**Parcel delivery quadcopter: product brief**

**Who and why**
- Operators of small delivery networks need to move urgent goods between fixed stations and to open sites.
- The product is a battery-powered quadcopter that carries one boxed parcel and releases it with nobody at the aircraft.

**Goals**
- Payload: 2 kg, in a standard carton of 285 x 190 x 145 mm.
- Flight time: 10 minutes with full load, in wind up to 10 m/s.
- Handover: through a hatch at a station, or from a low hover elsewhere. We build the hatch to suit the aircraft.
- The station's lift holds the carton from below on a rib 20 mm wide, along the carton's middle, until the aircraft has hold of it.
- The parcel stays aboard if power fails, and at 3 g.
- One person changes the battery without tools, with the aircraft standing and the parcel aboard.
- The pilot's forward view can be set by hand from level to straight down. Landing needs its own downward view and a height reading.
- Rotors stow by hand for the van.

**Limits**
- Rotors open: within 1,000 x 1,000 mm, and 400 mm high.
- Mass with battery, without parcel: 4 kg.
- Landings up to 3 g, including on one side first.
- Outdoors, IP24.

**Volume and making**
- 60 aircraft a year.
- We are a small airframe builder with machining, sheet metal, welding, routing, printing and assembly, and suppliers for castings, forgings, mouldings, extrusions, springs and electronics.
- We do not cut or lay up carbon fibre. Bought units may contain it.

---

**What has to be lifted**

Four kilograms plus two of parcel makes 6 kg, or 59 N in hover. I want about twice that in thrust for gusts, so each rotor must give 30 N. At 3 g the parcel weighs 59 N, about 30 N on each half of whatever holds it. A 3 g landing on one side puts roughly 180 N into that side's legs.

The 1 m square limits the discs. I take 419 mm propellers on a 466 mm square: 885 mm overall, with 47 mm between tips. Smaller discs cost energy. My parts add up to a take-off mass of 6.35 kg, which needs 423 W of ideal hover power on these discs. At 56% overall efficiency that is about 760 W, or 127 Wh in ten minutes. A 22.2 V, 8 Ah pack holds 178 Wh, so I use 71% of it. With 330 mm propellers the same sum gives 160 Wh, or 90%, which is too deep. Eight rotors would survive a dead motor, but four more motors, propellers and controllers add about 0.8 kg. I stay with four and accept that losing one brings the aircraft down. To spare people below, it needs a parachute with its own cell and trigger, which also stops the rotors. Wherever it hovers too low for that to open, the operator keeps the ground clear of people, and the pilot comes down only while the landing camera shows nobody there. The parachute's size has to be worked out, and above about 0.4 kg hover passes the motors' rated torque. The model that follows has none of the changes I ask for here and below, and the parachute and the wider opening for the carton hold up its release.

Thirty newtons asks for about 0.72 N m, the peak of the 4114 motor. Hover at 15.6 N scales to 0.37 N m against 0.4 rated, so there is little to spare. The blades fold 108° each way on shoulder screws, held by wave washers.

**Carrying a plain carton**

A hook or winch needs a harness on every parcel, lets it swing, and still needs legs tall enough to straddle it. I put the carton in a lattice cage between the legs, with a floor of two flaps. The carton stands 12 mm above the ground, the battery lies over it, then the hub, with the arms at 257 mm and the canopy's top at 330 mm.

The flaps leave 30 mm between them, so the lift's rib can hold the carton while they shut on each side. Open, they hang about 70 mm below the feet. That rules out opening on flat ground, which the brief allows.

Driving each flap directly from a servo fails. At 1 g a flap needs 10 N x 45 mm = 0.45 N m for the whole flight, at 3 g it needs 1.4, and a power cut drops the parcel. Instead one crank pulls both flaps through steel links. At 3 g a link carries 30 x 45 / 15 = 90 N; I use 100, which is about 15 MPa across its eye, where 304 steel yields at about 205. Shut, the crank stands 5° past centre, where each pull acts 1.2 mm from its axis. Both together press the crank on its stop with 0.25 N m, and no current is needed. The servo opens it against at most that, with 0.67 N m rated, and lifts the empty flaps with less than 0.1.

The links also pull the crank down with 160 N, 13.6 mm ahead of the front bearing. Two 6800 bearings 6.8 mm apart take this: the front one sees 160 x 20.4 / 6.8 = 480 N, against about 840 static. The servo carries torque only. A sealed switch reports the crank past centre.

A small cam, carried by the middle front leg, swings through the front wall, slides the carton back against the nuts and screw heads in the rear wall, and stops on dead centre. Friction of 8 N at up to 10.8 mm is 0.09 N m for a moment, over the latch servo's 0.06 rated but under its 0.18 peak.

**A frame without carbon**

The arms are 16 x 14 mm tubes of 7075. Thirty newtons, 240 mm outside the root clamp, gives 7.2 N m, 43 MPa and 1.5 mm of bend. A 12 x 10 tube would bend 3.7 mm and could not take the 10.8 mm motor connector in its end. Bolts through the tubes would put holes where the moment is greatest, so I use milled split clamps between pairs of plates. Pins key the tubes only where they hardly bend.

Plates are 2 mm phenolic laminate, and the two leg frames and the flaps 3 mm. Aluminium of the same mass would be 1 mm thick, with half the bearing length at every bolt and tab, and it would conduct beside the power board. Routing gives tabs, slots and cross-shaped seats for captive nuts in one set-up, so the cage needs no brackets. I keep the centres of the press-in nuts at least 4.5 mm from any edge. For the legs I estimate about 32 MPa at the worst slot in a one-sided landing, still to be proved by a load test.

Canopy, hood, battery drawer, dock, servo bridge and camera housings are printed in PA12: at 60 sets a year each would otherwise need its own mould. The feet must be rubber and are compression moulded in EPDM, in a left and a right form. The flap shafts are turned from 8 mm bar and the links laser-cut from stainless steel.

**Battery, leads and eyes**

A battery at one end would be easy to reach, but 1.17 kg placed 200 mm off centre shifts the balance by 37 mm. Loading from above means removing the canopy. So the pack sits in a drawer that slides out of the hood's left side: slide one sprung catch back with the thumb and pull 175 mm. A blind-mate plug parts its data contacts first, which switches the pack off before the poles separate. A sunk button in the drawer's front turns the pack on when held.

The four speed controllers lie between the arm roots, round a power board with keyed outlets. Motor leads run inside the arms. The camera and rangefinder leads pass through the cross tubes and arms by 7 mm grommeted ports, small enough for the tube and large enough for the cameras' plugs. The front camera hangs on rubber dampers between two cheeks, whose arc slots give it 90° of tilt. Socket screws in those slots would need a key, so two knurled thumb screws clamp it there. At 0.1 N m each presses its cheek with about 170 N, and at 9 mm from the pivot that holds 0.3 N m, where the camera asks for 0.03 at 3 g. The pivot screws are set once, with thread lock, and turn on their spring washers. A landing camera and a laser rangefinder sit on the rear cross tube.

**Putting it together**

Controllers go on the lower hub plate first, then the legs, the arms with their clamps, and the upper plate. The power board drops through a hatch in that plate, and the avionics go over it on one removable plate. Motors and cross tubes follow, then the cameras, canopy, hood and dock. The cage is built aside with its linkage, raised between the legs, and held by pushing the bottom tubes through. Feet, braces, flaps and drawer come next, and the propellers last. For service, the avionics lift off as one and the power board comes out through its hatch.

**Against the brief**

- Size: met without the parachute, 885 x 885 x 330 mm. Whether that fits into the 70 mm left above the canopy must be checked.
- Mass: missed. Fixed structure and equipment 2.56, rotors 0.33, floor 0.21, linkage 0.05, battery drawer 1.17 and camera 0.05 come to about 4.35 kg, 9% over. Thrust is still 120 / 62 = 1.9 times the weight. A parachute of 0.4 kg would bring the aircraft to about 4.75 kg, 19% over, and the thrust down to 1.8 times. The plates, clamps and printed shells must be worked through for weight; if that falls short, would the buyer accept more than 4 kg?
- Payload of 2 kg: to be tested. The thrust is enough on paper, but hover takes 0.37 of the motors' 0.4 N m, and all of it with a parachute of 0.4 kg.
- Carton: met only at its nominal size: with 193 mm between the flap shafts it has 1.5 mm a side, between the nuts in the end walls 1.75 mm at each end, and under the battery dock 3.4 mm, which damp cartons must prove enough. A swollen carton may stick, and one shorter than 285 mm is not held by the cam. A stuck carton could drop on someone later, so the flap shafts and all four walls must stand further apart, by an amount to be found with damp cartons, and foam on the rear wall must take up the differences in length.
- Ten minutes: to be tested. At the estimated 760 W they use 71% of the pack; a parachute of 0.4 kg would make that about 830 W and 78%.
- Wind: to be tested. About 7 N of drag at 10 m/s (0.12 m² of drag area) asks for a lean of some 7°.
- Parcel held without power: met by the linkage past centre.
- Parcel held at 3 g: to be tested. Links and bearings hold by the sums above; the flaps, the printed servo bridge and the walls that carry them need a load test, also with the weight off centre in the carton.
- Handover: to be tested. The flaps need 72 mm of free depth below the feet, in the hatch or in a hover, and a little more once their shafts stand further apart.
- Lift rib: met, about 5 mm free on each side.
- 3 g landing: to be tested.
- Battery change: met, by hand and without power.
- Views and height: met, with level to straight down in front, set and clamped by hand, and a landing camera and rangefinder behind.
- Rotor stowing: met, by hand.
- IP24: to be tested. The hub is open below for cooling, so it relies on the canopy, varnish on the power board and speed controllers, and seals on what hangs outside. The computer, modem, satellite receiver and backup radio have no coating in the model yet, and need one before the test.
- No carbon work: met; only the bought blades contain it.

design.py (build123d, millimetres) builds the pieces and their assembly, and ends with product, the parts list, where each made piece names the folder of its shop programs. Its other words: bodies: what moves as one, the first standing still; joins: how the copies of a body hold; joints: a tree, each at 0 in the pose drawn; stops: copies that meet at the end of a range; loops: pins that close a linkage; followers: pushed along until they touch; springs: their two ends; cables: drawn only; order: each copy with the way it comes from, and how far; show: about six seconds of the product at work; carries: the load of its use; yearly: how many are made in a year; spec: the ratings, loads, sizes and flows of such a product; drives: what moves each axis; tools: tool points with their payload; balances: it walks, flies, swims or balances. Part 1 of 4:

FILE: design.py
"""Parcel quadcopter: four direct-drive rotors on a clamped tube frame, over a lattice cage with a drop floor. The camera end looks toward -y."""

import math

from build123d import *


PLATE, LEG_T = 2, 3
TUBE_D, TUBE_WALL = 16, 1
M3_CLEAR, PRESS_NUT_HOLE, INSERT_HOLE, INSERT_DEPTH, PILOT = 3.2, 4.2, 4, 5.5, 1.7
BUTTON_HEAD = 1.65
NUT_EDGE = 4.5  # a broaching nut stands this far from any edge of the laminate

# Tab and slot joints between plates, each drawn up by a screw and a captive nut to 0.25 N m, which presses the laminate with 43 MPa
TAB, TAB_PLAY, RELIEF = 10, 0.2, 2
NUT, NUT_DEPTH, SCREW_SLOT = (5.5, 8, 1.8), 4, 9

# Airframe
MOTOR_XY, ARM_Z = 233, 257
MOTOR_R = MOTOR_XY * math.sqrt(2)
ARM_ANGLES = (45, 135, 225, 315)  # rear left, rear right, front right, front left
ARM_L, ARM_PAST_MOTOR, ARM_PORT, PORT_D = 304, 26, 2.5, 7
ARM_START = MOTOR_R + ARM_PAST_MOTOR - ARM_L
CROSS_Y, CROSS_L = 243, 426
CLAMP_W, CLAMP_H, CLAMP_T, CLAMP_CORNER, CLAMP_GAP, CLAMP_BOLTS = 28, 24, 6, 0.5, 0.6, 22
CLAMP_WEB = 1.5  # the jaws hang together by a web
CLAMP_BORE, CLAMP_LEAD_IN = TUBE_D + 0.1, 0.4
PIN_D, CLAMP_PIN_L, PIN_CLEAR = 2, 8, 2.2  # a spring pin locates each clamp on its plate, and keys the tube where this is hardly bent
ROOT_CLAMPS, MOUNT_CLAMPS, CROSS_CLAMPS = (60, 87), (-25, 22.5), (193, 209)
YOKE_CLAMP, TAIL_CLAMP = 8, 21
LOWER_Z, UPPER_Z = ARM_Z - CLAMP_H / 2 - PLATE, ARM_Z + CLAMP_H / 2  # undersides of the plates below and above the clamps
FLOOR_Z, TOP_Z = LOWER_Z + PLATE, UPPER_Z + PLATE
MOUNT_ENDS, MOUNT_HALF, LEAD_LOOP = (MOUNT_CLAMPS[0] - NUT_EDGE, MOUNT_CLAMPS[1] + NUT_EDGE), CLAMP_BOLTS / 2 + NUT_EDGE, 31.5
CONNECTOR_D, CONNECTOR_L, CONNECTOR_SUNK = 10.8, 14, 3  # the motor's plug and socket lie in the end of the arm

# Motor, size 4114: four M3 on a 25 mm circle below, a 4 mm pilot and two M3 at 12 mm above
MOTOR_D, MOTOR_H, MOTOR_FOOT, MOTOR_SEAT, MOTOR_PCD, PROP_SCREWS, SHAFT_D = 46, 32, 34, 22, 25, 12, 4
BAND = (7.5, 21.5)
TEETH, MAGNETS, STATOR_D, STATOR_Z = 24, 22, 40.6, (8, 21)
BEARING_D, BEARING_T, BEARING_Z = 11, 4, (3, 20)

# Folding propeller
PROP_D, BLADE_PIVOT, BLADE_ROOT_W, BLADE_ROOT_T, BLADE_TAB = 419, 17, 10, 3, 38
YOKE_L, YOKE_W, YOKE_T, YOKE_BLOCK, YOKE_CORNER = 45, 11, 2, 21, 2
FOLD_STOP = (YOKE_BLOCK / 2 - YOKE_CORNER - BLADE_PIVOT, YOKE_W / 2 - YOKE_CORNER)  # a folded blade's root meets this corner of the block
FOLD = round(math.degrees(math.atan2(FOLD_STOP[1], FOLD_STOP[0]) - math.asin((BLADE_ROOT_W / 2 + YOKE_CORNER) / math.hypot(*FOLD_STOP))))
CAP_L, CAP_T, CAP_RIM, CAP_POCKET, CAP_RIM_H = 44, 3, (23, 9), (19, 6.5), 1.2
PIVOT_D, WAVE_D, WAVE_GAP, SHIM_T = 4, 9, 0.6, 0.4  # a root swings on a shoulder screw, between a wave washer and a shim
YOKE_GAP = WAVE_GAP + BLADE_ROOT_T + SHIM_T
PROP_ANGLES = (-45, 45, -45, 45)
BLADE_ROWS = [  # radius, leading edge, chord, pitch angle, thickness
    (27, 4.5, 9, 0, 2), (39, 6.5, 20, 13, 2.6), (48, 7, 36, 18.5, 3), (52, 7, 37.5, 19, 3), (81, 7, 34, 16, 2.8), (114, 6.5, 29, 13, 2.4),
    (146, 6, 24.5, 11, 2), (179, 5, 19.5, 10, 1.6), (203, 4, 15, 10, 1.2), (207.5, 3.2, 13, 10, 1), (PROP_D / 2, 1.5, 9.5, 10, 0.9)]

# Hub
HUB_X, HUB_Y = 70, 94
BOARD_SIZE, BOARD_CORNER, BOARD_T, BOARD_HOLES, BOARD_SPACER = 72, 16, 1.6, 30.5, 5  # the 30.5 mm square of flight stacks
BOARD_Z = FLOOR_Z + BOARD_SPACER
OUTLETS, SIGNAL_SOCKETS = [(31, 0), (30, -17), (31, 0), (31, 0)], [(31, -11), (28.6, 20.2), (31, -11), (31, -11)]  # toward each speed controller, and across
OUTLET, OUTLET_PINS, OUTLET_HOLE, OUTLET_PLUG_H = (5.2, 10.2, 7), 5, 1.8, 5  # the sizes of an XT30 board socket
PLUGS = {"signals": (-8, -23), "autopilot": (8.5, -23), "computer": (-24.5, 16), "switch": (25, 16), "release": (24, 22.5), "latch": (-25, -16)}
SOCKET_Y, SOCKET_PINS, SOCKET_PIN_D, DATA_PINS, DATA_PIN_D, SOCKET = 27, 11, 4.5, 5, 1, (25.6, 14.6)  # two poles at the pitch of an XT90, and two data contacts
INLET_H, INLET_PLUG_H = 14, 13
TIGHT = 0.04
ESC_R, ESC_W, ESC_L, ESC_H, ESC_SCREWS = 50, 22, 38, 7, 28
AVIONICS_SCREWS, AVIONICS_SPACER = (86, 116), 3  # the avionics lift off as one, and the power board comes out through the hatch beneath
AVIONICS_Z = TOP_Z + AVIONICS_SPACER
AVIONICS_TOP = AVIONICS_Z + PLATE
COMPUTER_Y, COMPUTER_HOLES, COMPUTER_POST = 32, (49, 58), 8  # the 58 x 49 mm pattern of single-board computers
USB_A, USB_STACKS, USB_LEVELS, USB_OUT, USB_GRIP = (12, 4.5, 9), (-19, -1), (4.6, 11.6), 54, (15, 11, 9)  # the plugs are angled to clear the canopy
HEADER_X, HEADER_Y, HEADER_PLUG = -24.5, (-25, 25), (5, 12.7, 14)  # a 2 x 5 housing at 2.54 mm
DECK_Y, DECK_POSTS, DECK_POST_H, DECK_SIZE = 40, (68, 60), 25, 76
DECK_Z = AVIONICS_TOP + DECK_POST_H
TRAY_Y, TRAY_DAMPERS, PILOT_SIZE = -46, (52, 36), (36, 40, 13)
DAMPER_H, DAMPER_NECK, DAMPER_FLANGE = 11, 7, 10
TRAY_Z = AVIONICS_TOP + DAMPER_H
RADIO_X, RISER_Y = 49, -13

# Canopy: a fan of sections about a line across the hub, 15 degrees apart from nose to tail
CANOPY_AXIS, CANOPY_RIM, CANOPY_WALL, CANOPY_FLANK, CANOPY_CROWN = (10, ARM_Z - 15), ARM_Z - 13.5, 1.6, 62, 240
CANOPY_ROWS = [  # radius on the centre line, half width of the middle band, half width at the lower crease, drop to that crease
    (116, 36, 46, 13), (113, 36, 46, 12), (107, 33, 47, 13), (100, 25, 47, 18), (93, 21, 48, 22), (89, 20, 49, 23), (88, 19, 50, 23),
    (91, 19, 48, 21), (99, 21, 43, 17), (110, 23, 34, 10), (115, 25, 31, 5), (115, 27, 35, 6), (112, 30, 44, 11)]
POD_X, POD_BLEND = 73, 6
POD_ROWS = [  # the shoulders over the arm roots: distance from the hub's middle, half width, height above the arms' axes, radius of the top edge
    (0, POD_X, 30, 11), (12, POD_X, 30.5, 11), (24, POD_X, 32, 12), (36, POD_X, 34, 13), (46, 72.5, 35.5, 14), (53, 68.5, 35.5, 13), (60, 61.5, 34, 11), (67, 54.5, 30, 10), (74, 46, 22, 10)]
ARM_RELIEF, ARM_RELIEF_TOP = 2 * MOUNT_HALF + 1, ARM_Z + 17
CANOPY_SCREWS = (132, 32)

# Legs and bottom tubes
SKID_Y, SKID_Z, SKID_L, EYE_R = 166, 14, 226, 11
LEG_X, LEG_OUT, LEG_IN, LEG_CLEAR, BEAM_Z = 45.5, 171, 148.5, 156.5, 217
LEG_FACE = LEG_X - LEG_T / 2
REAR_LEG_OUT = 179  # the rear legs give way to the links inside, and make up their width outside
LEG_TAB_Y, LEG_SCREW_Y, RIB_TAB_Y, RIB_SCREW_Y = 58, 71, -85, -70
BRACE_SCREW_Z, BRACE_APEX_Z, BRACE_TAB_Z, CROSS_PLATE_Z, BRACE_HALF = 88, 50, 71, 197, 50
LUG_EAR, LUG_SCREW, LUG_SEAT, COLLAR_T, SKID_FIT = 21, 16, 9.4, 4, 16.3
LUG_X = (LEG_FACE + PLATE / 2) / 2
FOOT_D, FOOT_T, FOOT_SCREW_ANGLE, FOOT_BOLT_R, FOOT_BOLT_ANGLE, FOOT_SEAT, FOOT_BORE = 28, 15, 35, 13.5, 120, 11, 15.6
SLEEVE_D, SLEEVE_L = 5, 12  # the foot's bolt is drawn tight on a sleeve

# Cage and hood
CAGE_X, CAGE_Y, CAGE_TOP = 99, 146, 156
WALL_X, WALL_Y = CAGE_X + PLATE, CAGE_Y + PLATE
CORNER_SCREWS, CORNER_TABS = (28, 87.5, 147), (57.5, 117.5)
HOOD_TOP, HOOD_END, HOOD_WALL, HOOD_PITCH, HOOD_SLOT = 216, 103, 2.3, 15.5, 8
HOOD_SCREW_Y, HOOD_SCREW_Z = 56, 223

# Drop floor and its linkage
HINGE_X, HINGE_Z, HINGE_D, HINGE_BAR, HINGE_FLAT, BUSH_D = 100.5, 14, 6, 8, 2, 8
FLAP_T, FLAP_GAP = 3, 30  # a station's lift or a hand stays under the parcel while the flaps shut on each side of it
FLAP_HALF, FLAP_TIP, FLAP_HEEL, FLAP_SCREWS = CAGE_Y - 1.2, HINGE_X - FLAP_GAP / 2, 3.5, (-135, -110, -46, 0, 46, 110, 135)
CRANK_Z, CRANK_R, CRANK_T, CRANK_HALF, PAST_CENTRE, CRANK_TRAVEL = 122, 15.8, 3.5, 5, 5, 175
LEVER_R, LEVER_RISE, LEVER_HUB_D, LEVER_HUB, LEVER_ARM = 22, 10, 11, 4.4, 3.1
LINK_T, LINK_W, LINK_EYE, PIN_BUSH_D, PIN_BUSH_BORE, PIN_BUSH_L = 1.52, 6, 9, 4.45, 3.1, 1.7
LEVER_Y, LINK_Y, CRANK_Y = 153.1, (154, 150.5), 159.5  # the left link runs outside the right one
LEVER_TIP = (HINGE_X - LEVER_R * math.cos(math.radians(LEVER_RISE)), HINGE_Z + LEVER_R * math.sin(math.radians(LEVER_RISE)))
DEAD_CENTRE = math.degrees(math.atan2(CRANK_Z - LEVER_TIP[1], LEVER_TIP[0]))
PIN_ANGLES = (180 - DEAD_CENTRE - PAST_CENTRE, DEAD_CENTRE - PAST_CENTRE)
CRANK_PINS = [(CRANK_R * math.cos(math.radians(a)), CRANK_Z + CRANK_R * math.sin(math.radians(a))) for a in PIN_ANGLES]
LINK_L = math.dist(CRANK_PINS[0], LEVER_TIP)
HORN_D, HORN_T, HORN_WEB, HORN_SCREWS, HORN_END, SPLINE_GRIP = 24, 2.5, 1.2, 18, 177, 3.3
CRANK_BEARING, CRANK_BEARING_Y, HOUSING_D = (10, 19, 5), (164.2, 171), 25  # two 6800 bearings take the links' pull, and the servo only turns the crank
BRIDGE_SCREWS, BRIDGE_Y, BRIDGE_T, PANEL_T = (16, 64, 150), 173.5, 6, 3
STEM_T, BRIDGE_WEB, EYE_PLAY = 6.5, 1.5, 1  # the bridge's foot ties the rear wall's bottom rail to the bottom tube, between the two lugs
SWITCH_PITCH, SWITCH_T, PLUNGER_X, PLUNGER_TOP = 6.5, 5.8, -1.5, 5.6
PLUNGER_ASIDE = -1  # just behind the crown of the crank's arm, so that the switch trips only past centre
SWITCH_U, SWITCH_V = CRANK_R + CRANK_HALF + PLUNGER_TOP - 0.05, PLUNGER_ASIDE - PLUNGER_X
CARRIER_W, CARRIER_SCREW, CARRIER_SETTING = 11.5, 7, 1  # the switch is set by sliding its carrier

# Servos: case length and width, over the ears, ear holes, above and below the ears, axis from the end, collar, spline
SERVO = dict(length=40.4, width=20, ears=54.5, pitch=(49.5, 10), hole=4.4, up=8.4, down=17, axis=10.1, collar=(13, 1.6), spline=(5.9, 3.8), screw=3)
MICRO = dict(length=22.8, width=12.2, ears=32.3, pitch=(27.8, 0), hole=2.3, up=6.8, down=15.9, axis=6.1, collar=(11.6, 4), spline=(4.8, 3), screw=2)
EAR_T = 2.5
SERVO_Y = HORN_END - SPLINE_GRIP + SERVO["up"] + SERVO["collar"][1] + SERVO["spline"][1]

# Parcel latch
LATCH_X, LATCH_Y, LATCH_Z, LATCH_TRAVEL, FINGER_T = 4.6, -154.7, 88, 72, 3.6
LOBE_THROW, LOBE_D, LOBE_W = 10.8, 6.2, 8  # the cam at the finger's root; at the end of its travel it stands on dead centre against the parcel
FINGER_X = LATCH_X + MICRO["up"] + MICRO["collar"][1] + MICRO["spline"][1]
LATCH_EARS = [LATCH_Z + MICRO["length"] / 2 - MICRO["axis"] + s * MICRO["pitch"][0] / 2 for s in (-1, 1)]

# Battery drawer, its dock and its catch: it slides out of the left side of the hood while the aircraft stands
CASSETTE, CASSETTE_Z, CASSETTE_WALL, CASSETTE_LEAD_IN = (110, 160, 39), 163, 1.6, 4
CASSETTE_X, CASSETTE_Y, PACK_Z, LID_Z = CASSETTE[0] / 2, CASSETTE[1] / 2, CASSETTE_Z + CASSETTE_WALL, CASSETTE_Z + CASSETTE[2]
LID_T, LID_SCREW, LID_SUNK = 3, (50.5, 66), 1.9
PACK, PAD, BUFFER_Y = (90, 152, 35), (10, 30, 3.4), 70
PAD_GAP, PAD_X, PAD_Y = LID_Z - PACK_Z - PACK[2], 37, 60
DRAWER_X, DRAWER_Y, DRAWER_RIB, OVERTRAVEL = 70, 85, 39, 1.5  # the opening in the hood; the drawer can go past its catch by the overtravel
PLUG, PLUG_Z, PLUG_L, PLUG_SCREWS, PLUG_GRIP, PLUG_LEADS = (22, 11), 174, 20, 31, 11, (48.8, 52, 195.5)
SOCKET_L, SOCKET_FLANGE, SOCKET_SCREWS = 21, 2, 46
BUTTON_X, BUTTON_Y, BUTTON_Z, BUTTON_D = 92, -52, 176, 12
DOCK_PLAY, DOCK_WALL, DOCK_LEDGE, DOCK_MOUTH, DOCK_SCREWS, DOCK_FLANGE = 0.4, 2, 2.6, 95, (54, 174), 4
CATCH_X, CATCH_Z, CATCH_BACK, CATCH_TRAVEL, CATCH_PLAY = (79, 90), (167, 183), 50, 4.2, 0.3
TOE_X, TOE_H, TOE_OUT, TOE_RAMP, THUMB_Y = 88, 8, 3.6, 6, (56, 70)
CATCH_PIN_Y, PIN_L = 73, 10
SPRING_D, SPRING_WIRE, SPRING_L, SPRING_FREE = 5, 0.5, 9, 11

# Camera yoke and camera
YOKE_DAMPERS = ((-19, 14), (19, 14), (0, -25))
CHEEK_X, CHEEK_TAB, CHEEK_SCREW = 28, 14, -2
YOKE_Z = TOP_Z + DAMPER_H
CAMERA_Y, CAMERA_Z, CAMERA_TILT = 8 - CROSS_Y, ARM_Z - 44, 40
CAMERA_HALF, CAMERA_BACK, CAMERA_FACE, LENS_D, LENS_TIP = 26, -8, 13, 16, 41
TILT_R, TILT_LEAN, WASHER_T = 9, 30, 0.5  # clamp screw in its arc slot
MODULE, MODULE_HOLES, CAMERA_SCREWS = 32, 27, (45, 41)
GASKET_T, GASKET_GAP, PIP_D = 1.5, 1, 4.6  # each cover is screwed down on pips, and squeezes its foam gasket by a third
SEAL_CORD, SEAL_BORE, SEAL_DEPTH = 2, 19.1, 2.6  # an O-ring 16 x 2 round each lens
CAMERA_PLUG, CAMERA_SOCKET_H = (5, 2.8, 5), 4  # the sizes of a four-pole JST SH plug, which passes the 7 mm ports before their slit grommets go in

# Rear bracket with rangefinder and landing camera
BOX_Y, BOX, BOX_SCREWS = CROSS_Y + 42, (56, 52, 28), 43
HANGER_Y, HANGER_DAMPERS, HANGER_ARM, HANGER_POSTS = BOX_Y - 8, (50, 22), 13, ((-14, BOX_Y + 5), (14, BOX_Y + 5))
HANGER_Z = FLOOR_Z + DAMPER_H
BOX_LID_Z = HANGER_Z - DECK_POST_H - PLATE
RANGER_Y, RANGER, RANGER_SCREWS = CROSS_Y - 26, (40, 20, 36), 28

LOW = (Align.CENTER, Align.CENTER, Align.MIN)
HIGH = (Align.CENTER, Align.CENTER, Align.MAX)
CUT = Mode.SUBTRACT
SIDES = (1, -1)


def polar(radius, angle):
    return radius * math.cos(math.radians(angle)), radius * math.sin(math.radians(angle))


def diagonal(along, across):
    """A point given along and across the arm of the first quadrant."""
    return (along - across) / math.sqrt(2), (along + across) / math.sqrt(2)


def corners(width, length, x=0, y=0):
    return [(x + i * width / 2, y + j * length / 2) for i in SIDES for j in SIDES]


def quadrants(points):
    return [(i * x, j * y) for i in SIDES for j in SIDES for x, y in points]


def mirrored(half):
    """The closed outline of which this is the half at +x."""
    return [*half, *[(-x, y) for x, y in half[::-1] if x]]


def rounded(points, radius, mode=Mode.ADD):
    with BuildSketch() as shape:
        Polygon(*points, align=None)
        fillet(shape.vertices(), radius)
    add(shape.sketch, mode=mode)


def block(x, y, z, mode=Mode.ADD):
    """A box between two values on each axis."""
    with Locations((sum(x) / 2, sum(y) / 2, sum(z) / 2)):
        Box(abs(x[1] - x[0]), abs(y[1] - y[0]), abs(z[1] - z[0]), mode=mode)


def holes(points, d):
    with Locations(*points):
        Circle(d / 2, mode=CUT)


def slot(a, b, width, mode=CUT):
    with Locations(((a[0] + b[0]) / 2, (a[1] + b[1]) / 2)):
        SlotCenterToCenter(math.dist(a, b), width, rotation=math.degrees(math.atan2(b[1] - a[1], b[0] - a[0])), mode=mode)


def slot_pair(a, b, width):
    for side in SIDES:
        slot((side * a[0], a[1]), (side * b[0], b[1]), width)


def tab(at, outward, length=TAB):
    """A tab on an edge, with a cutter relief at each root."""
    with Locations(Location(at, outward)):
        Rectangle(2 * PLATE, length)
        holes([(0, side * (length + RELIEF) / 2) for side in SIDES], RELIEF)


def tab_slot(at, angle, length=TAB, thickness=PLATE):
    with Locations(at):
        SlotCenterToCenter(length, thickness + TAB_PLAY, rotation=angle, mode=CUT)


def nut_slot(at, outward):
    """The cross-shaped slot in an edge that takes a screw and its flat nut."""
    with Locations(Location(at, outward)):
        SlotOverall(2 * SCREW_SLOT, M3_CLEAR, mode=CUT)
        with Locations((-NUT_DEPTH - RELIEF / 2, 0)):
            SlotCenterToCenter(NUT[1], RELIEF, rotation=90, mode=CUT)


def bore(at, way, d, depth):
    """A flat-bottomed hole from a point, going the given way."""
    with Locations(Plane(at, z_dir=way)):
        Cylinder(d / 2, depth, align=LOW, mode=CUT)


def turned(profile):
    """The solid of a closed profile of (radius, height) points."""
    with BuildPart() as solid:
        with BuildSketch(Plane.XZ):
            Polygon(*profile, align=None)
        revolve()
    return solid.part


def ring(outer, inner, low, high):
    return turned([(inner / 2, low), (outer / 2, low), (outer / 2, high), (inner / 2, high)])


# ---------------------------------------------------------------- airframe

def tube(length):
    with BuildSketch(Plane.YZ.offset(-length / 2)) as section:
        Circle(TUBE_D / 2)
        Circle(TUBE_D / 2 - TUBE_WALL, mode=CUT)
    return section.sketch


ARM_PORT_X = ARM_L / 2 - ARM_PAST_MOTOR + ARM_PORT
ARM_KEYS = [r - ARM_START - ARM_L / 2 for r in (ROOT_CLAMPS[0], MOTOR_R + MOUNT_CLAMPS[0])]
CROSS_KEYS = [side * x for x in (YOKE_CLAMP, TAIL_CLAMP, CROSS_CLAMPS[0]) for side in SIDES]
FOOT_SCREW_X, TUBE_PILOT, LUG_SCREW_WAY = WALL_X + FOOT_T / 2, 2.3, Vector(0, *polar(1, -FOOT_SCREW_ANGLE))


def make_arm():
    with BuildPart() as arm:
        extrude(tube(ARM_L), amount=ARM_L)
        bore((ARM_PORT_X, 0, 0), (0, 1, 0), PORT_D, TUBE_D)
        for x in ARM_KEYS:  # through both walls, since every other arm is rolled over
            bore((x, 0, -TUBE_D), (0, 0, 1), PIN_CLEAR, 2 * TUBE_D)
    return arm.part


def make_cross_tube():
    with BuildPart() as cross:
        extrude(tube(CROSS_L), amount=CROSS_L)
        bore((0, -TUBE_D, 0), (0, 1, 0), PORT_D, 2 * TUBE_D)
        for x in CROSS_KEYS:
            bore((x, 0, 0), (0, 0, -1), PIN_CLEAR, TUBE_D)
    return cross.part


def make_bottom_tube():
    with BuildPart() as skid:
        extrude(tube(SKID_L), amount=SKID_L)
        for side in SIDES:
            bore((side * FOOT_SCREW_X, 0, 0), (0, 0, 1), TUBE_PILOT, TUBE_D)
            bore((side * LUG_X, 0, 0), LUG_SCREW_WAY, TUBE_PILOT, TUBE_D)
    return skid.part


def make_clamp():
    with BuildPart() as clamp:
        with BuildSketch(Plane.XY.offset(-CLAMP_T / 2)):
            RectangleRounded(CLAMP_W, CLAMP_H, CLAMP_CORNER)
            Circle(CLAMP_BORE / 2, mode=CUT)
        extrude(amount=CLAMP_T)
        chamfer(clamp.edges().filter_by(GeomType.CIRCLE).filter_by(lambda edge: edge.radius > CLAMP_T), CLAMP_LEAD_IN)
        bore((0, 0, 0), (0, -1, 0), PIN_D, CLAMP_H)
        for side, root in ((1, 0), (-1, TUBE_D / 2 + CLAMP_WEB)):
            bore((side * CLAMP_BOLTS / 2, -CLAMP_H / 2, 0), (0, 1, 0), M3_CLEAR, CLAMP_H)
            block((side * root, side * CLAMP_W), (-CLAMP_GAP / 2, CLAMP_GAP / 2), (-CLAMP_T, CLAMP_T), CUT)
    return clamp.part


def mount_outline(bolt_hole):
    """Both motor plates, about the motor's axis; turned over, they fit the other hand."""
    cross, inboard = CROSS_Y - MOTOR_XY, CROSS_CLAMPS[0] - MOTOR_XY - NUT_EDGE
    inner, outer = MOUNT_ENDS
    with BuildSketch() as plate:
        rounded([diagonal(outer, -MOUNT_HALF), diagonal(outer, MOUNT_HALF), (1, cross + MOUNT_HALF), (inboard, cross + MOUNT_HALF), (inboard, cross - MOUNT_HALF),
                 (-33, cross - MOUNT_HALF), diagonal(inner, MOUNT_HALF), diagonal(inner, -MOUNT_HALF)], 2)
        holes([diagonal(u, side * CLAMP_BOLTS / 2) for u in MOUNT_CLAMPS for side in SIDES], bolt_hole)
        holes([(x - MOTOR_XY, cross + side * CLAMP_BOLTS / 2) for x in CROSS_CLAMPS for side in SIDES], bolt_hole)
        with Locations((sum(CROSS_CLAMPS) / 2 - MOTOR_XY, cross)):
            RectangleRounded(8, 13, 1.8, mode=CUT)
        Circle(4.5, mode=CUT)
    return plate.sketch


def make_motor_plate():
    with BuildPart() as plate:
        with BuildSketch():
            add(mount_outline(PRESS_NUT_HOLE))
            holes([polar(MOTOR_PCD / 2, 90 * k) for k in range(4)], M3_CLEAR)
            slot((-18, 7), (-18, 13), 4)
            slot((-11, 19), (-5, 19), 4)
        extrude(amount=PLATE)
    return plate.part


def make_mount_plate():
    with BuildPart() as plate:
        with BuildSketch():
            add(mount_outline(M3_CLEAR))
            for side in SIDES:
                rounded([diagonal(side * 6, 0), diagonal(side * 19, -8.5), diagonal(side * 19, 8.5)], 2, CUT)
                slot(diagonal(-6, side * 9.5), diagonal(6, side * 9.5), 4.5)
            slot((-15, 17), (-8, 19), 6)
            holes([*[diagonal(u, 0) for u in MOUNT_CLAMPS], *[(x - MOTOR_XY, CROSS_Y - MOTOR_XY) for x in CROSS_CLAMPS]], PIN_CLEAR)
        extrude(amount=PLATE)
    return plate.part


ROOT_BOLTS = quadrants([diagonal(u, side * CLAMP_BOLTS / 2) for u in ROOT_CLAMPS for side in SIDES])
ESC_BOLTS = [(polar(ESC_R, a)[0] + polar(side * ESC_SCREWS / 2, a + 90)[0], polar(ESC_R, a)[1] + polar(side * ESC_SCREWS / 2, a + 90)[1]) for a in (0, 90, 180, 270) for side in SIDES]


def hub_outline(side, end, notch):
    """Four arm ears, joined by the given points of the side and of the end; each ear stands free of the end by the notch."""
    root, tip = ROOT_CLAMPS[1] - 7, ROOT_CLAMPS[1] + NUT_EDGE
    quarter = [*side, diagonal(root, -MOUNT_HALF), diagonal(tip, -MOUNT_HALF), diagonal(tip, MOUNT_HALF), diagonal(tip - notch, MOUNT_HALF), *end]
    return mirrored([*[(x, -y) for x, y in quarter[::-1]], *quarter])


def make_lower_hub_plate():
    with BuildPart() as plate:
        with BuildSketch():
            rounded(hub_outline([(HUB_X, 42)], [(48.5, 78), (26, HUB_Y)], 6), 1.7)
            holes([*ROOT_BOLTS, *ESC_BOLTS, *corners(*CANOPY_SCREWS), *quadrants([(LEG_X, LEG_SCREW_Y)]), (0, RIB_SCREW_Y)], M3_CLEAR)
            holes([*corners(BOARD_HOLES, BOARD_HOLES), *corners(*DOCK_SCREWS)], PRESS_NUT_HOLE)
            holes(quadrants([diagonal(u, 0) for u in ROOT_CLAMPS]), PIN_CLEAR)
            for at in quadrants([(LEG_X, LEG_TAB_Y)]):
                tab_slot(at, 90, thickness=LEG_T)
            tab_slot((0, RIB_TAB_Y), 90)
            with Locations((0, SOCKET_Y)):
                RectangleRounded(SOCKET[0] + 0.8, SOCKET[1] + 0.8, 3, mode=CUT)
            Circle(12, mode=CUT)
            slot((-12, -28), (12, -28), 9)
            for side in SIDES:
                slot((side * 28, -12), (side * 28, 12), 9)
        extrude(amount=PLATE)
    return plate.part


def make_upper_hub_plate():
    with BuildPart() as plate:
        with BuildSketch():
            rounded(hub_outline([(60, 36)], [(32, 80)], 11), 2)
            holes([*ROOT_BOLTS, *corners(*AVIONICS_SCREWS)], PRESS_NUT_HOLE)
            half = BOARD_SIZE / 2 + 1.5
            rounded(mirrored([(half - BOARD_CORNER, -half), (half, BOARD_CORNER - half), (half, half - BOARD_CORNER), (half - BOARD_CORNER, half)]), 4, CUT)  # hatch over the power board
        extrude(amount=PLATE)
    return plate.part


def make_avionics_plate():
    x, y = (size / 2 for size in AVIONICS_SCREWS)
    with BuildPart() as plate:
        with BuildSketch():
            rounded(mirrored([(32, -71), (x + 4.5, -y - 3), (x + 4.5, 4 - y), (33, -44), (33, -4), (38.5, 4), (38.5, 14), (29.5, 17), (29.5, 44), (x + 4.5, y - 4), (x + 4.5, y + 3), (37, 75.5)]), 3)
            holes([*corners(*AVIONICS_SCREWS), *corners(*DECK_POSTS, y=DECK_Y)], M3_CLEAR)
            holes(corners(*COMPUTER_HOLES, y=COMPUTER_Y), 2.7)
            holes(corners(*TRAY_DAMPERS, y=TRAY_Y), DAMPER_NECK)
            with Locations((0, RISER_Y)):
                RectangleRounded(36, 18, 5, mode=CUT)
            with Locations((0, COMPUTER_Y), (0, TRAY_Y)):
                RectangleRounded(32, 32, 6, mode=CUT)
        extrude(amount=PLATE)
    return plate.part


# ---------------------------------------------------------------- canopy and hood

def canopy_section(angle, row, inset):
    radius, band, crease, drop = row
    crown = band ** 2 / CANOPY_CROWN
    low, flank = radius - drop - 0.6 * inset, CANOPY_FLANK - inset

    def point(x, r):
        return Vector(x, CANOPY_AXIS[0] - polar(r, angle)[0], CANOPY_AXIS[1] + polar(r, angle)[1])

    edges = [Edge.make_three_point_arc(point(-band + 0.4 * inset, radius - crown - inset), point(0, radius - inset), point(band - 0.4 * inset, radius - crown - inset))]
    for side in SIDES:
        upper, lower = point(side * (band - 0.4 * inset), radius - crown - inset), point(side * (crease - 0.95 * inset), low)
        edges.append(Edge.make_line(upper, lower))
        edges.append(Edge.make_three_point_arc(lower, point(side * (0.3 * crease + 0.7 * CANOPY_FLANK - inset), 0.66 * low), point(side * flank, 14)))
    return Wire([*edges, Edge.make_line(point(-flank, 14), point(flank, 14))])


def canopy_body(inset):
    """The dome with its creases, and the two saddle-backed shoulders that blend into it; with an inset, the room inside."""
    rim = CANOPY_RIM - inset / 2
    dome = Solid.make_loft([canopy_section(15 * k, row, inset) for k, row in enumerate(CANOPY_ROWS)])
    with BuildPart() as body:
        for y, width, height, radius in [*[(-y, *sizes) for y, *sizes in POD_ROWS[:0:-1]], *POD_ROWS]:
            with BuildSketch(Plane.XZ.offset(y * (inset / 150 - 1))) as section:
                Polygon(*mirrored([(width - inset, rim), (width - inset, ARM_Z + height - inset)]), align=None)
                fillet(section.vertices().group_by(Axis.Y)[-1], radius - inset)
        loft()
        add(dome.split(Plane.XY.offset(rim)))
        if not inset:
            fillet([edge for edge in body.edges(Select.NEW) if edge.center().Z > rim + 1], POD_BLEND)
    return body.part


def make_canopy():
    with BuildPart() as canopy:
        add(canopy_body(0))
        add(canopy_body(CANOPY_WALL), mode=CUT)
        for angle in ARM_ANGLES:
            with BuildSketch(Plane((*polar(72, angle), ARM_RELIEF_TOP - 20), z_dir=(*polar(1, angle), 0), x_dir=(*polar(1, angle + 90), 0))):
                RectangleRounded(ARM_RELIEF, 40, 2)
            extrude(amount=30, mode=CUT)
        for x, y in corners(*CANOPY_SCREWS):
            block((x - math.copysign(4, x), math.copysign(POD_X - 1, x)), (y - 4, y + 4), (FLOOR_Z, FLOOR_Z + 9))
            bore((x, y, FLOOR_Z), (0, 0, 1), INSERT_HOLE, INSERT_DEPTH)
    return canopy.part


def hood_body(inset):
    """A vault across the cage, cut back at both ends."""
    flat, rise = LEG_FACE, HOOD_TOP - CAGE_TOP
    with BuildPart() as vault:
        with BuildSketch(Plane.XZ):
            with Locations((-flat, CAGE_TOP), (flat, CAGE_TOP)):
                Ellipse(WALL_X - flat - inset, rise - inset)
            with Locations((0, CAGE_TOP)):
                Rectangle(2 * flat, 2 * (rise - inset))
        extrude(amount=WALL_Y, both=True)
        with BuildSketch(Plane.YZ):
            with BuildLine():
                foot, knee, top = (WALL_Y - 1.1 * inset, CAGE_TOP), (131.5 - 1.25 * inset, 190), (HOOD_END - 1 - 1.5 * inset, HOOD_TOP + 1)
                for side in SIDES:
                    ThreePointArc(*[(side * y, z) for y, z in (foot, knee, top)])
                for y, z in (foot, top):
                    Line((-y, z), (y, z))
            make_face()
        extrude(amount=WALL_X + 1, both=True, mode=Mode.INTERSECT)
    return vault.part


def make_hood():
    with BuildPart() as hood:
        add(hood_body(0))
        add(hood_body(HOOD_WALL), mode=CUT)
        with BuildSketch(Plane.XY.offset(HOOD_TOP - 14)):
            RectangleRounded(2 * LEG_FACE - 8, 2 * HOOD_END + 16, 4)
        extrude(amount=20, mode=CUT)
        for side in SIDES:
            with BuildSketch(Plane((side * 72, 0, 190), x_dir=(0, 1, 0), z_dir=(side, 0, 1))):  # slots over the sides
                for k in [k for k in range(-7, 8) if side < 0 or abs(k) * HOOD_PITCH > DRAWER_Y]:
                    high = {6: 10, 7: -10}.get(abs(k), 22)
                    slot((k * HOOD_PITCH, -side * 22), (k * HOOD_PITCH, side * high), HOOD_SLOT, Mode.ADD)
            extrude(amount=25, both=True, mode=CUT)
            with BuildSketch(Plane.XZ.offset(side * 133)):  # windows in the ends
                for x, low, high, width in ((11, 186, 200, 9), (28, 184, 200, 10), (61, 182, 196, 12), (79, 181, 189, 4.5)):
                    for across in SIDES:
                        slot((across * x, low), (across * x, high), width, Mode.ADD)
                with Locations((-11, 167), (11, 167)):
                    Circle(4)
            extrude(amount=22, both=True, mode=CUT)
        block((DRAWER_X, WALL_X), (-DRAWER_Y - 0.5, DRAWER_Y + 0.5), (CASSETTE_Z - 0.5, HOOD_TOP), CUT)  # opening for the battery drawer
        for side in SIDES:  # tongues inside the side walls steady the airframe on the cage
            for y in (-100, 100):
                with BuildSketch(Plane.XZ.offset(y)):
                    Polygon(*[(side * (CAGE_X + x), CAGE_TOP + z) for x, z in ((-0.3, 0), (-0.3, -3), (-1.3, -5), (-2, -5), (-2, 3), (1.2, 6), (1.2, 0))], align=None)
                extrude(amount=10, both=True)
        for x, y in corners(2 * LEG_FACE, 2 * HOOD_SCREW_Y):
            block((x - math.copysign(7, x), x), (y - 6, y + 6), (HOOD_TOP - 1, HOOD_SCREW_Z + 5))
            bore((x, y, HOOD_SCREW_Z), (-x, 0, 0), INSERT_HOLE, INSERT_DEPTH)
    return hood.part


# ---------------------------------------------------------------- legs

def leg(side, out, inner):
    """One leg in the y-z plane, from its eye on the bottom tube to the shoulder under the hub."""
    outer = [(out, 42), (out, 112), (LEG_OUT, 140)] if out > LEG_OUT else [(out, 42)]
    outline = [(LEG_CLEAR, SKID_Z), (SKID_Y + EYE_R - 1, SKID_Z), *outer, (LEG_OUT, 210), (150, 219), (130, 234), (109, LOWER_Z), (88, LOWER_Z), (88, BEAM_Z + 1.5),
               (HOOD_END + 1, BEAM_Z + 1.5), (120.5, 206), (134.5, 190), (144.5, 172), (LEG_IN, CAGE_TOP + 1), *inner]
    with BuildSketch() as shape:
        Polygon(*[(side * y, z) for y, z in outline], align=None)
        with Locations((side * SKID_Y, SKID_Z)):
            Circle(EYE_R)
        if side > 0:
            with Locations((LEG_CLEAR - 5, SKID_Z)):
                Rectangle(10, 2 * EYE_R, mode=CUT)
        holes([(side * SKID_Y, SKID_Z)], SKID_FIT)
        nut_slot((side * LEG_OUT, CROSS_PLATE_Z), 90 - side * 90)
        tab((side * out, BRACE_TAB_Z), 90 - side * 90)
        for a, b, width in (((160, 138), (160, 158), 9), ((159, 172), (153, 186), 11), ((150, 204), (133, 215), 13), ((119, 224), (109, 230), 10)):
            slot((side * a[0], a[1]), (side * b[0], b[1]), width)
    return shape.sketch


FULL_LEG = [(LEG_IN, 34), (LEG_CLEAR, 24)]
SLIM_LEG = [(LEG_IN, 124), (LEG_CLEAR, 110)]  # the links pass inside the rear legs
BRACE_Y = {1: REAR_LEG_OUT, -1: LEG_OUT}


def make_leg_frame():
    with BuildPart() as frame:
        with BuildSketch():
            Polygon(*mirrored([(HOOD_END - 6, BEAM_Z), (HOOD_END + 1, BEAM_Z + 1.5), (100, LOWER_Z), (47, LOWER_Z), (42, LOWER_Z - 5)]), align=None)
            add(leg(-1, LEG_OUT, FULL_LEG))
            add(leg(1, REAR_LEG_OUT, SLIM_LEG))
            for side in SIDES:
                tab((side * LEG_TAB_Y, LOWER_Z), 90)
                nut_slot((side * LEG_SCREW_Y, LOWER_Z), 90)
                nut_slot((side * BRACE_Y[side], BRACE_SCREW_Z), 90 - side * 90)
                holes([(side * HOOD_SCREW_Y, HOOD_SCREW_Z), (side * SKID_Y, SKID_Z + LUG_SCREW)], M3_CLEAR)
            slot_pair((8, 227.5), (38, 227.5), 7)
            slot((-159, 45), (-159, 74), 9)
            slot((-160, 102), (-160, 124), 9)
        extrude(amount=LEG_T)
    return frame.part


def make_middle_rib():
    over = LOWER_Z - 13.5
    with BuildPart() as rib:
        with BuildSketch():
            Polygon((-88, over), (-61, over), (-61, LOWER_Z), (-88, LOWER_Z), align=None)
            add(leg(-1, LEG_OUT, FULL_LEG))
            Polygon((-80, over), (-92, over), (-HOOD_END - 1, BEAM_Z + 1.5), (-80, BEAM_Z), align=None, mode=CUT)
            tab((RIB_TAB_Y, LOWER_Z), 90)
            nut_slot((RIB_SCREW_Y, LOWER_Z), 90)
            nut_slot((-LEG_OUT, BRACE_APEX_Z), 180)
            with Locations((LATCH_Y + 4, sum(LATCH_EARS) / 2)):
                RectangleRounded(MICRO["width"] + 9.6, MICRO["length"] + 1.2, 1, mode=CUT)
            holes([(LATCH_Y, z) for z in LATCH_EARS], 2.2)
            slot((-160, 117), (-160, 124), 9)
        extrude(amount=PLATE)
    return rib.part


def make_brace():
    with BuildPart() as brace:
        with BuildSketch():
            rounded(mirrored([(5, BRACE_APEX_Z - 7), (BRACE_HALF, 62), (BRACE_HALF, 94), (39, 94), (23, 80.5)]), 3)
            holes([(-LEG_X, BRACE_SCREW_Z), (LEG_X, BRACE_SCREW_Z), (0, BRACE_APEX_Z)], M3_CLEAR)
            tab_slot((0, BRACE_TAB_Z), 90)
            for side in SIDES:
                tab_slot((side * LEG_X, BRACE_TAB_Z), 90, thickness=LEG_T)
                rounded([(side * 5, 58), (side * 27, 75.5), (side * 5, 75.5)], 1.8, CUT)
                rounded([(side * 12, 53), (side * 40, 65), (side * 40, 79)], 1.8, CUT)
        extrude(amount=PLATE)
    return brace.part


def make_cross_plate():
    with BuildPart() as plate:
        with BuildSketch():
            RectangleRounded(2 * BRACE_HALF + 2, 20, 4)
            holes([(-LEG_X, 0), (0, 0), (LEG_X, 0)], M3_CLEAR)
            for x in (12, 23, 34):
                slot_pair((x + 1, 2.5), (x - 1, 5.5), 4)
                slot_pair((x - 5, -5.5), (x - 4, -2.5), 4)
        extrude(amount=PLATE)
    return plate.part


def make_tube_lug():
    half = LEG_FACE - LUG_X
    with BuildPart() as lug:
        with Locations(Plane.YZ):
            Cylinder(EYE_R - 1.3, 2 * half)
        for side in SIDES:
            with Locations(Plane.YZ.offset(side * (half - 5.5))):
                Cylinder(EYE_R, 11)
            with BuildSketch(Plane.XZ):
                Polygon((side * half, 0), (side * (half - 10.5), 0), (side * (half - 10.5), 10), (side * (half - 6), LUG_EAR), (side * half, LUG_EAR), align=None)
            extrude(amount=6, both=True)
            bore((side * half, 0, LUG_SCREW), (-side, 0, 0), INSERT_HOLE, INSERT_DEPTH)
            block((side * 3, side * 7), (-EYE_R, EYE_R), (-EYE_R, -5), CUT)  # drains
        bore((0, 0, 0), (0, 0, -1), M3_CLEAR, EYE_R)
        bore((0, 0, -LUG_SEAT), (0, 0, -1), 7, 1)
        bore((-half, 0, 0), (1, 0, 0), SKID_FIT, 2 * half)
    return lug.part


def make_collar():
    with BuildPart() as collar:
        Cylinder(EYE_R + 0.5, COLLAR_T, align=LOW)
        chamfer(collar.edges().group_by(Axis.Z)[-1], 0.8)
        Hole(SKID_FIT / 2)
    return collar.part


def foot_holes(hand):
    """Where the bolt into the wall lies, and the way in which the screw into the tube points."""
    return polar(FOOT_BOLT_R, 90 + hand * (FOOT_BOLT_ANGLE - 90)), Vector(*polar(1, 90 + hand * (FOOT_SCREW_ANGLE - 90)), 0)


def foot(hand):
    """About the bottom tube, from the side wall outward; x points away from the cage for hand 1."""
    bolt, way = foot_holes(hand)
    with BuildPart() as bumper:
        with BuildSketch():
            Circle(FOOT_D / 2)
            with Locations(bolt):
                Circle(4.4)
            Polygon((0, 0), (-hand * 12.8, 5.6), (bolt[0] - hand * 3.9, bolt[1] + 1.5), (bolt[0] + hand * 1, bolt[1] + 4), (hand * 4, 13.4), align=None)
        extrude(amount=FOOT_T)
        Cylinder(FOOT_BORE / 2, SKID_L / 2 - WALL_X, align=LOW, mode=CUT)
        block((hand * (LEG_CLEAR - SKID_Y), -hand * FOOT_D), (-FOOT_D, 6.5), (0, 5.8), CUT)  # room for the flap's lever
        bore((*bolt, 0), (0, 0, 1), SLEEVE_D - 0.2, FOOT_T)
        bore((*bolt, SLEEVE_L), (0, 0, 1), 6, FOOT_T)
        bore(way * 4 + Vector(0, 0, FOOT_T / 2), way, 3, FOOT_D)
        bore(way * FOOT_SEAT + Vector(0, 0, FOOT_T / 2), way, 6, FOOT_D)
    return bumper.part


def make_left_foot():
    return foot(1)


def make_right_foot():
    return foot(-1)


# ---------------------------------------------------------------- cage

FOOT_BOLT = (SKID_Y + polar(FOOT_BOLT_R, FOOT_BOLT_ANGLE)[0], SKID_Z + polar(FOOT_BOLT_R, FOOT_BOLT_ANGLE)[1])


def make_side_wall():
    joint, edge, sill = CAGE_Y + PLATE / 2, WALL_Y + 3, HINGE_Z + HINGE_BAR / 2 + 0.5
    with BuildPart() as wall:
        with BuildSketch():
            rounded(mirrored([(136.5, sill), (141.5, 22), (LEG_CLEAR, 22), (LEG_CLEAR, SKID_Z - 5), (SKID_Y, SKID_Z - 5), (SKID_Y + 5, 22), (edge, 46), (edge, CAGE_TOP)]), 2)
            with BuildSketch(mode=Mode.PRIVATE) as eyes:
                with Locations((-SKID_Y, SKID_Z), (SKID_Y, SKID_Z)):
                    Circle(EYE_R)
                Rectangle(2 * LEG_CLEAR, 100, mode=CUT)
            add(eyes.sketch)
            for side in SIDES:
                holes([(side * SKID_Y, SKID_Z)], SKID_FIT)
                holes([(side * FOOT_BOLT[0], FOOT_BOLT[1])], PRESS_NUT_HOLE)
                holes([(side * joint, z) for z in CORNER_SCREWS], M3_CLEAR)
                for z in CORNER_TABS:
                    tab_slot((side * joint, z), 90)
            slot_pair((151, 38.5), (154.5, 32.5), 3.5)
            for k in range(7):  # the short bottom row
                slot_pair((9.4 + 19 * k, 27), (9.3 + 18.6 * k, 33), 11)
            for k in range(6):  # the fan
                slot_pair((9 + 18 * k, 50), (7.5 + 14.6 * k, 82 + 4.1 * k), 10.5)
            for k, start in enumerate((113, 109, 105, 101, 97, 98, 104)):  # level slots at the ends
                slot_pair((start, 52 + 12 * k), (132.5, 52 + 12 * k), 8.5)
            for row, start, end in ((0, 7, 88), (1, 7, 60), (1, 73, 128), (2, 7, 42), (2, 55, 80), (3, 7, 30)):  # the chevron
                slot_pair(*[(y, 95.5 + 14 * row + 0.28 * y) for y in (start, end)], 9.5)
        extrude(amount=PLATE)
    return wall.part


def make_end_wall():
    with BuildPart() as wall:
        with BuildSketch():
            rounded(mirrored([(HINGE_X - 10.5, 11), (HINGE_X - 4.5, HINGE_Z - 7), (HINGE_X + 7, HINGE_Z - 7), (HINGE_X + 7, HINGE_Z + 7), (CAGE_X - 4, HINGE_Z + 7), (CAGE_X - 4, 60)]), 5)
            Polygon(*mirrored([(CAGE_X, HINGE_Z + 5), (CAGE_X, CAGE_TOP)]), align=None)
            for side in SIDES:
                holes([(side * HINGE_X, HINGE_Z)], BUSH_D)
                for z in CORNER_SCREWS:
                    nut_slot((side * CAGE_X, z), 90 - side * 90)
                for z in CORNER_TABS:
                    tab((side * CAGE_X, z), 90 - side * 90)
            holes([(0, z) for z in BRIDGE_SCREWS], M3_CLEAR)
            for k in range(9):
                slot_pair((69, 27.5 + 12 * k), (81.5 if k in (0, 5) else 87, 27.5 + 12 * k), 9)
            slot_pair((83, 134), (89, 135), 6)
            for x, top in ((56, 119), (40.5, 117), (25, 109), (10, 102)):
                slot_pair((x, 25), (x, top), 10.5)
            with Locations((FINGER_X - 1, LATCH_Z - 3)):  # the latch's cam swings through here
                RectangleRounded(16, 20, 3.5, mode=CUT)
            for a, b, width in (((81.5, 145.5), (58, 134), 9), ((61.5, 147), (54, 146), 6), ((40, 133), (10, 119), 10.5), ((35, 146), (10, 134.5), 10.5)):
                slot_pair(a, b, width)
        extrude(amount=PLATE)
    return wall.part


# ---------------------------------------------------------------- drop floor

def make_flap():
    """The hinge runs along y at x = 0; the flap reaches toward -x."""
    with BuildPart() as flap:
        with BuildSketch():
            rounded([(FLAP_HEEL, -FLAP_HALF), (FLAP_HEEL, FLAP_HALF), (-FLAP_TIP, FLAP_HALF), (-FLAP_TIP, -FLAP_HALF)], 1)
            holes([(0, y) for y in FLAP_SCREWS], 2.7)
            for k in range(6):
                for a, b in ((-120, -64), (-30, 30), (64, 120)):
                    slot((-17 - 12 * k, a), (-17 - 12 * k, b), 8.5)
        extrude(amount=FLAP_T)
    return flap.part


SHAFT_ENDS = (-WALL_Y - 1, LEVER_Y + LEVER_HUB / 2)
SHAFT_FIT, SHAFT_SHOULDER, SHAFT_CHAMFER = HINGE_D - 0.05, FLAP_HALF + 0.1, 0.4


def make_flap_shaft():
    """Along y: drawn bar with a turned journal at each end, and on top the flat that carries the flap."""
    with BuildPart() as shaft:
        with BuildSketch(Plane.XZ.offset(-SHAFT_ENDS[1])):
            Circle(SHAFT_FIT / 2)
        extrude(amount=SHAFT_ENDS[1] - SHAFT_ENDS[0])
        chamfer(shaft.edges().filter_by(GeomType.CIRCLE), SHAFT_CHAMFER)
        with Locations(Plane.XZ):
            Cylinder(HINGE_BAR / 2, 2 * SHAFT_SHOULDER)
        block((-HINGE_D, HINGE_D), (-SHAFT_SHOULDER, SHAFT_SHOULDER), (HINGE_FLAT, HINGE_D), CUT)
        for y in FLAP_SCREWS:
            bore((0, y, HINGE_FLAT), (0, 0, -1), 2.5, HINGE_BAR)
        bore((0, LEVER_Y, HINGE_D), (0, 0, -1), PIN_D, 2 * HINGE_D)
    return shaft.part


LEVER_END, LEVER_PIN_WAY = (LEVER_R, 0), Vector(*polar(1, 90 - LEVER_RISE))

def make_flap_lever():
    with BuildPart() as lever:
        with BuildSketch() as outline:
            Circle(LEVER_HUB_D / 2)
            slot((0, 0), LEVER_END, 8, Mode.ADD)
            fillet([v for v in outline.vertices() if v.X > 0 and abs(math.hypot(v.X, v.Y) - LEVER_HUB_D / 2) < 0.01], 4)
        extrude(amount=LEVER_ARM)
        Cylinder(LEVER_HUB_D / 2, LEVER_HUB, align=LOW)
        Hole(HINGE_D / 2)
        bore((*LEVER_END, 0), (0, 0, 1), 3, LEVER_ARM)
        bore(Vector(0, 0, LEVER_HUB / 2) - LEVER_PIN_WAY * LEVER_HUB_D, LEVER_PIN_WAY, PIN_D, 2 * LEVER_HUB_D)
    return lever.part


CRANK_ARMS = (polar(CRANK_R, PIN_ANGLES[0] - PIN_ANGLES[1]), (CRANK_R, 0))
CRANK_BOSSES, CRANK_BOSS_D, CRANK_HOLE = [CRANK_Y - y - PIN_BUSH_L for y in LINK_Y], 7, 8
HORN_BOLTS = [polar(side * HORN_SCREWS / 2, (PIN_ANGLES[0] - PIN_ANGLES[1]) / 2 + 90) for side in SIDES]


def make_crank():
    with BuildPart() as crank:
        with BuildSketch() as outline:
            Circle(HORN_D / 2)
            for end in CRANK_ARMS:
                slot((0, 0), end, 2 * CRANK_HALF, Mode.ADD)
            fillet([v for v in outline.vertices() if abs(math.hypot(v.X, v.Y) - HORN_D / 2) < 0.01], 1.8)
        extrude(amount=CRANK_T)
        for end, height in zip(CRANK_ARMS, CRANK_BOSSES):
            with Locations(end):
                Cylinder(CRANK_BOSS_D / 2, height, align=LOW)
        for at in (*CRANK_ARMS, *HORN_BOLTS):
            bore((*at, 0), (0, 0, 1), 3, 10)
        Hole(CRANK_HOLE / 2)
    return crank.part


def make_link():
    with BuildPart() as link:
        with BuildSketch() as outline:
            slot((0, 0), (LINK_L, 0), LINK_W, Mode.ADD)
            with Locations((0, 0), (LINK_L, 0)):
                Circle(LINK_EYE / 2)
            fillet([v for v in outline.vertices() if abs(abs(v.Y) - LINK_W / 2) < 0.01], 3)
            holes([(0, 0), (LINK_L, 0)], PIN_BUSH_D + 0.05)
        extrude(amount=LINK_T)
    return link.part


def make_pin_bush():
    with BuildPart() as bush:
        Cylinder(PIN_BUSH_D / 2, PIN_BUSH_L, align=LOW)
        Hole(PIN_BUSH_BORE / 2)
    return bush.part


SERVO_EARS = corners(*SERVO["pitch"][::-1], y=SERVO["axis"] - SERVO["length"] / 2)
SWITCH_SEAT = CRANK_Y - CRANK_T / 2 + SWITCH_T / 2
HORN_SEAT = CRANK_Y - HORN_END + SPLINE_GRIP + HORN_WEB
CARRIER_T = BRIDGE_Y - PANEL_T - SWITCH_SEAT


def make_servo_bridge():
    """About the crank's axis; z = 0 lies on the rear wall and the bridge stands toward -z."""
    back, seat, middle = WALL_Y - BRIDGE_Y, WALL_Y - SERVO_Y + EAR_T, SERVO["axis"] - SERVO["length"] / 2
    rail, low, high = (z - CRANK_Z for z in BRIDGE_SCREWS)
    eye = (SKID_Z - CRANK_Z, WALL_Y - SKID_Y)
    outside, width = CRANK_BEARING[1:]
    front, rear = (WALL_Y - y for y in CRANK_BEARING_Y)
    with BuildPart() as bridge:
        block((-10, 10), (middle - 29, high + 5), (back, back + BRIDGE_T))
        block((-7, 7), (high - 5, high + 5), (back, 0))
        block((-5, 5), (low - 6, low + 6), (back, 0))
        block((-5, 5), (low, middle - 23), (back, -11))
        block((-5, 5), (rail - 5, low), (-STEM_T, 0))
        with BuildSketch(Plane.YZ):  # the eye holds the wall fore and aft against the links' pull; it is slotted upright, and takes no landing load
            Polygon((rail - 5, 0), (rail - 5, eye[1]), (eye[0], eye[1] - EYE_R), (low - 6, back), (low - 6, 0), align=None)
            with Locations(eye):
                Circle(EYE_R)
                SlotCenterToCenter(EYE_PLAY, SKID_FIT, mode=CUT)
        extrude(amount=BRIDGE_WEB / 2, both=True)
        for side in SIDES:  # pillars under the servo's ears
            block((-10, 10), (middle + side * (SERVO["length"] / 2 + 0.3), middle + side * 29), (seat, back))
        with Locations((0, 0, front)):
            Cylinder(HOUSING_D / 2, front - rear + width, align=HIGH)
        with Locations(Rotation(0, 0, PIN_ANGLES[1])):
            block((0, SWITCH_U + 13), (-10, 9), (back, back + BRIDGE_T))
            block((13, CRANK_R + 4), (-10, 9), (back, WALL_Y - SWITCH_SEAT))
            block((13, CRANK_R + 4), (-10, -CRANK_HALF), (back, WALL_Y - CRANK_Y + CRANK_T))  # stop of the crank, just past centre
            block((CRANK_R + 5, SWITCH_U + 13), [SWITCH_V + side * (CARRIER_W / 2 + 0.3) for side in SIDES], (back + PANEL_T, back + BRIDGE_T), CUT)  # guide of the switch's carrier
        with BuildSketch(Plane.XY.offset(back).rotated((0, 0, PIN_ANGLES[1]))):
            slot(*[(SWITCH_U + CARRIER_SCREW + side * CARRIER_SETTING, SWITCH_V) for side in SIDES], 3.3, Mode.ADD)
        extrude(amount=PANEL_T, mode=CUT)
        bore((0, 0, front), (0, 0, -1), outside - 2, front - rear)
        for mouth, way in ((front, -1), (rear - width, 1)):  # the bearings are bonded into these seats, while the hub shaft keeps them in line
            with Locations(Plane((0, 0, mouth), z_dir=(0, 0, way))):
                Cylinder(outside / 2 + 0.1, width, align=LOW, mode=CUT)
                Cone(outside / 2 + 0.6, outside / 2 - 0.4, 1, align=LOW, mode=CUT)
        for x, y in SERVO_EARS:
            bore((x, y, seat), (0, 0, 1), INSERT_HOLE, INSERT_DEPTH)
        for y in (rail, low, high):
            bore((0, y, 0), (0, 0, -1), INSERT_HOLE, INSERT_DEPTH)
    return bridge.part


def make_switch_carrier():
    """The switch lies on z = 0, and x points away from the crank."""
    with BuildPart() as carrier:
        block((-4, CARRIER_SCREW + 4.5), (-CARRIER_W / 2, CARRIER_W / 2), (-CARRIER_T, 0))
        for side in SIDES:
            bore((0, side * SWITCH_PITCH / 2, 0), (0, 0, -1), PILOT, 8)
        bore((CARRIER_SCREW, 0, -CARRIER_T), (0, 0, 1), INSERT_HOLE, INSERT_DEPTH + 0.5)
    return carrier.part


# ---------------------------------------------------------------- parcel latch

def make_latch_bracket():
    """In the y-z plane about the latch's axis: a pad under the servo's ears, and a guard with an arch over the finger."""
    pad, front = LATCH_X - PLATE / 2, -MICRO["width"] / 2
    with BuildPart() as bracket:
        block((front - 3, 6), (-12, 24), (0, pad))
        block((front - 2, front + 4), (22, 60), (0, pad))
        with BuildSketch(Plane.YZ.offset(front - 2)):
            Polygon((22, 0), (60, 0), (60, 26), (26, 27), (26, 24.5), (43, 22.5), (43, 15), (22, 10), align=None)
            slot((52.5, 7), (55.5, 7), 2)
        extrude(amount=2)
        block((front - 2, front - 1.5), (57, 57.8), (0, 27), CUT)  # the seam under its top edge
        block((front - 0.2, 7), (-MICRO["axis"] - 0.3, MICRO["length"] - MICRO["axis"] + 0.3), (0, pad), CUT)
        for z in LATCH_EARS:
            bore((0, z - LATCH_Z, 0), (0, 0, 1), 2.5, pad)
    return bracket.part


def horn_arm(play):
    with BuildSketch() as arm:
        Circle(3.6 + play)
        slot((0, 0), polar(12, 118), 4 + 2 * play, Mode.ADD)
    return arm.sketch


def make_latch_finger():
    """Its cam pushes the parcel against the rear wall and stops on dead centre, where it holds without current; the hook swings out and shows this."""
    hub, nose = 5.4, Vector(polar(LOBE_THROW, -LATCH_TRAVEL))
    spread = math.degrees(math.acos((hub - LOBE_D / 2) / LOBE_THROW))
    flanks = [(polar(hub, way), nose + polar(LOBE_D / 2, way)) for way in (-spread - LATCH_TRAVEL, spread - LATCH_TRAVEL)]
    with BuildPart() as finger:
        with BuildSketch(Plane.XY.offset(FINGER_T)):
            Circle(hub)
            with Locations(nose):
                Circle(LOBE_D / 2)
            Polygon(*flanks[0], *flanks[1][::-1], align=None)
        extrude(amount=-LOBE_W)
        bore((0, 0, 0), (0, 0, -1), MICRO["collar"][0] + 1.2, LOBE_W)
        with BuildSketch():
            rounded([(0, -3), (-6, 3), (-11.5, 14.5), (-12, 26), (-5, 37), (5.5, 39.3), (5.5, 34.3), (-2, 32), (-6, 23), (-5, 15), (3, 5)], 2)
        extrude(amount=FINGER_T)
        extrude(horn_arm(0.1), amount=HORN_WEB, mode=CUT)
        Hole(1.1)
    return finger.part


# ---------------------------------------------------------------- battery

LID_SCREWS = [*quadrants([LID_SCREW]), (-LID_SCREW[0], 0)]
CATCH_MIDDLE = (sum(CATCH_X) / 2, sum(CATCH_Z) / 2)
PLUG_SEAT = PANEL_T - CASSETTE_X
SOCKET_MOUTH = PLUG_SEAT - PLUG_L + PLUG_GRIP


def nosed_box(inset, lead_in):
    """The tub, or with an inset the room in it; the edges that enter the dock first are chamfered."""
    with BuildPart() as box:
        block((inset - CASSETTE_X, CASSETTE_X - inset), (inset - CASSETTE_Y, CASSETTE_Y - inset), (CASSETTE_Z + inset, LID_Z))
        chamfer(box.faces().sort_by(Axis.X)[0].edges().sort_by(Axis.Z)[:3], lead_in)
    return box.part
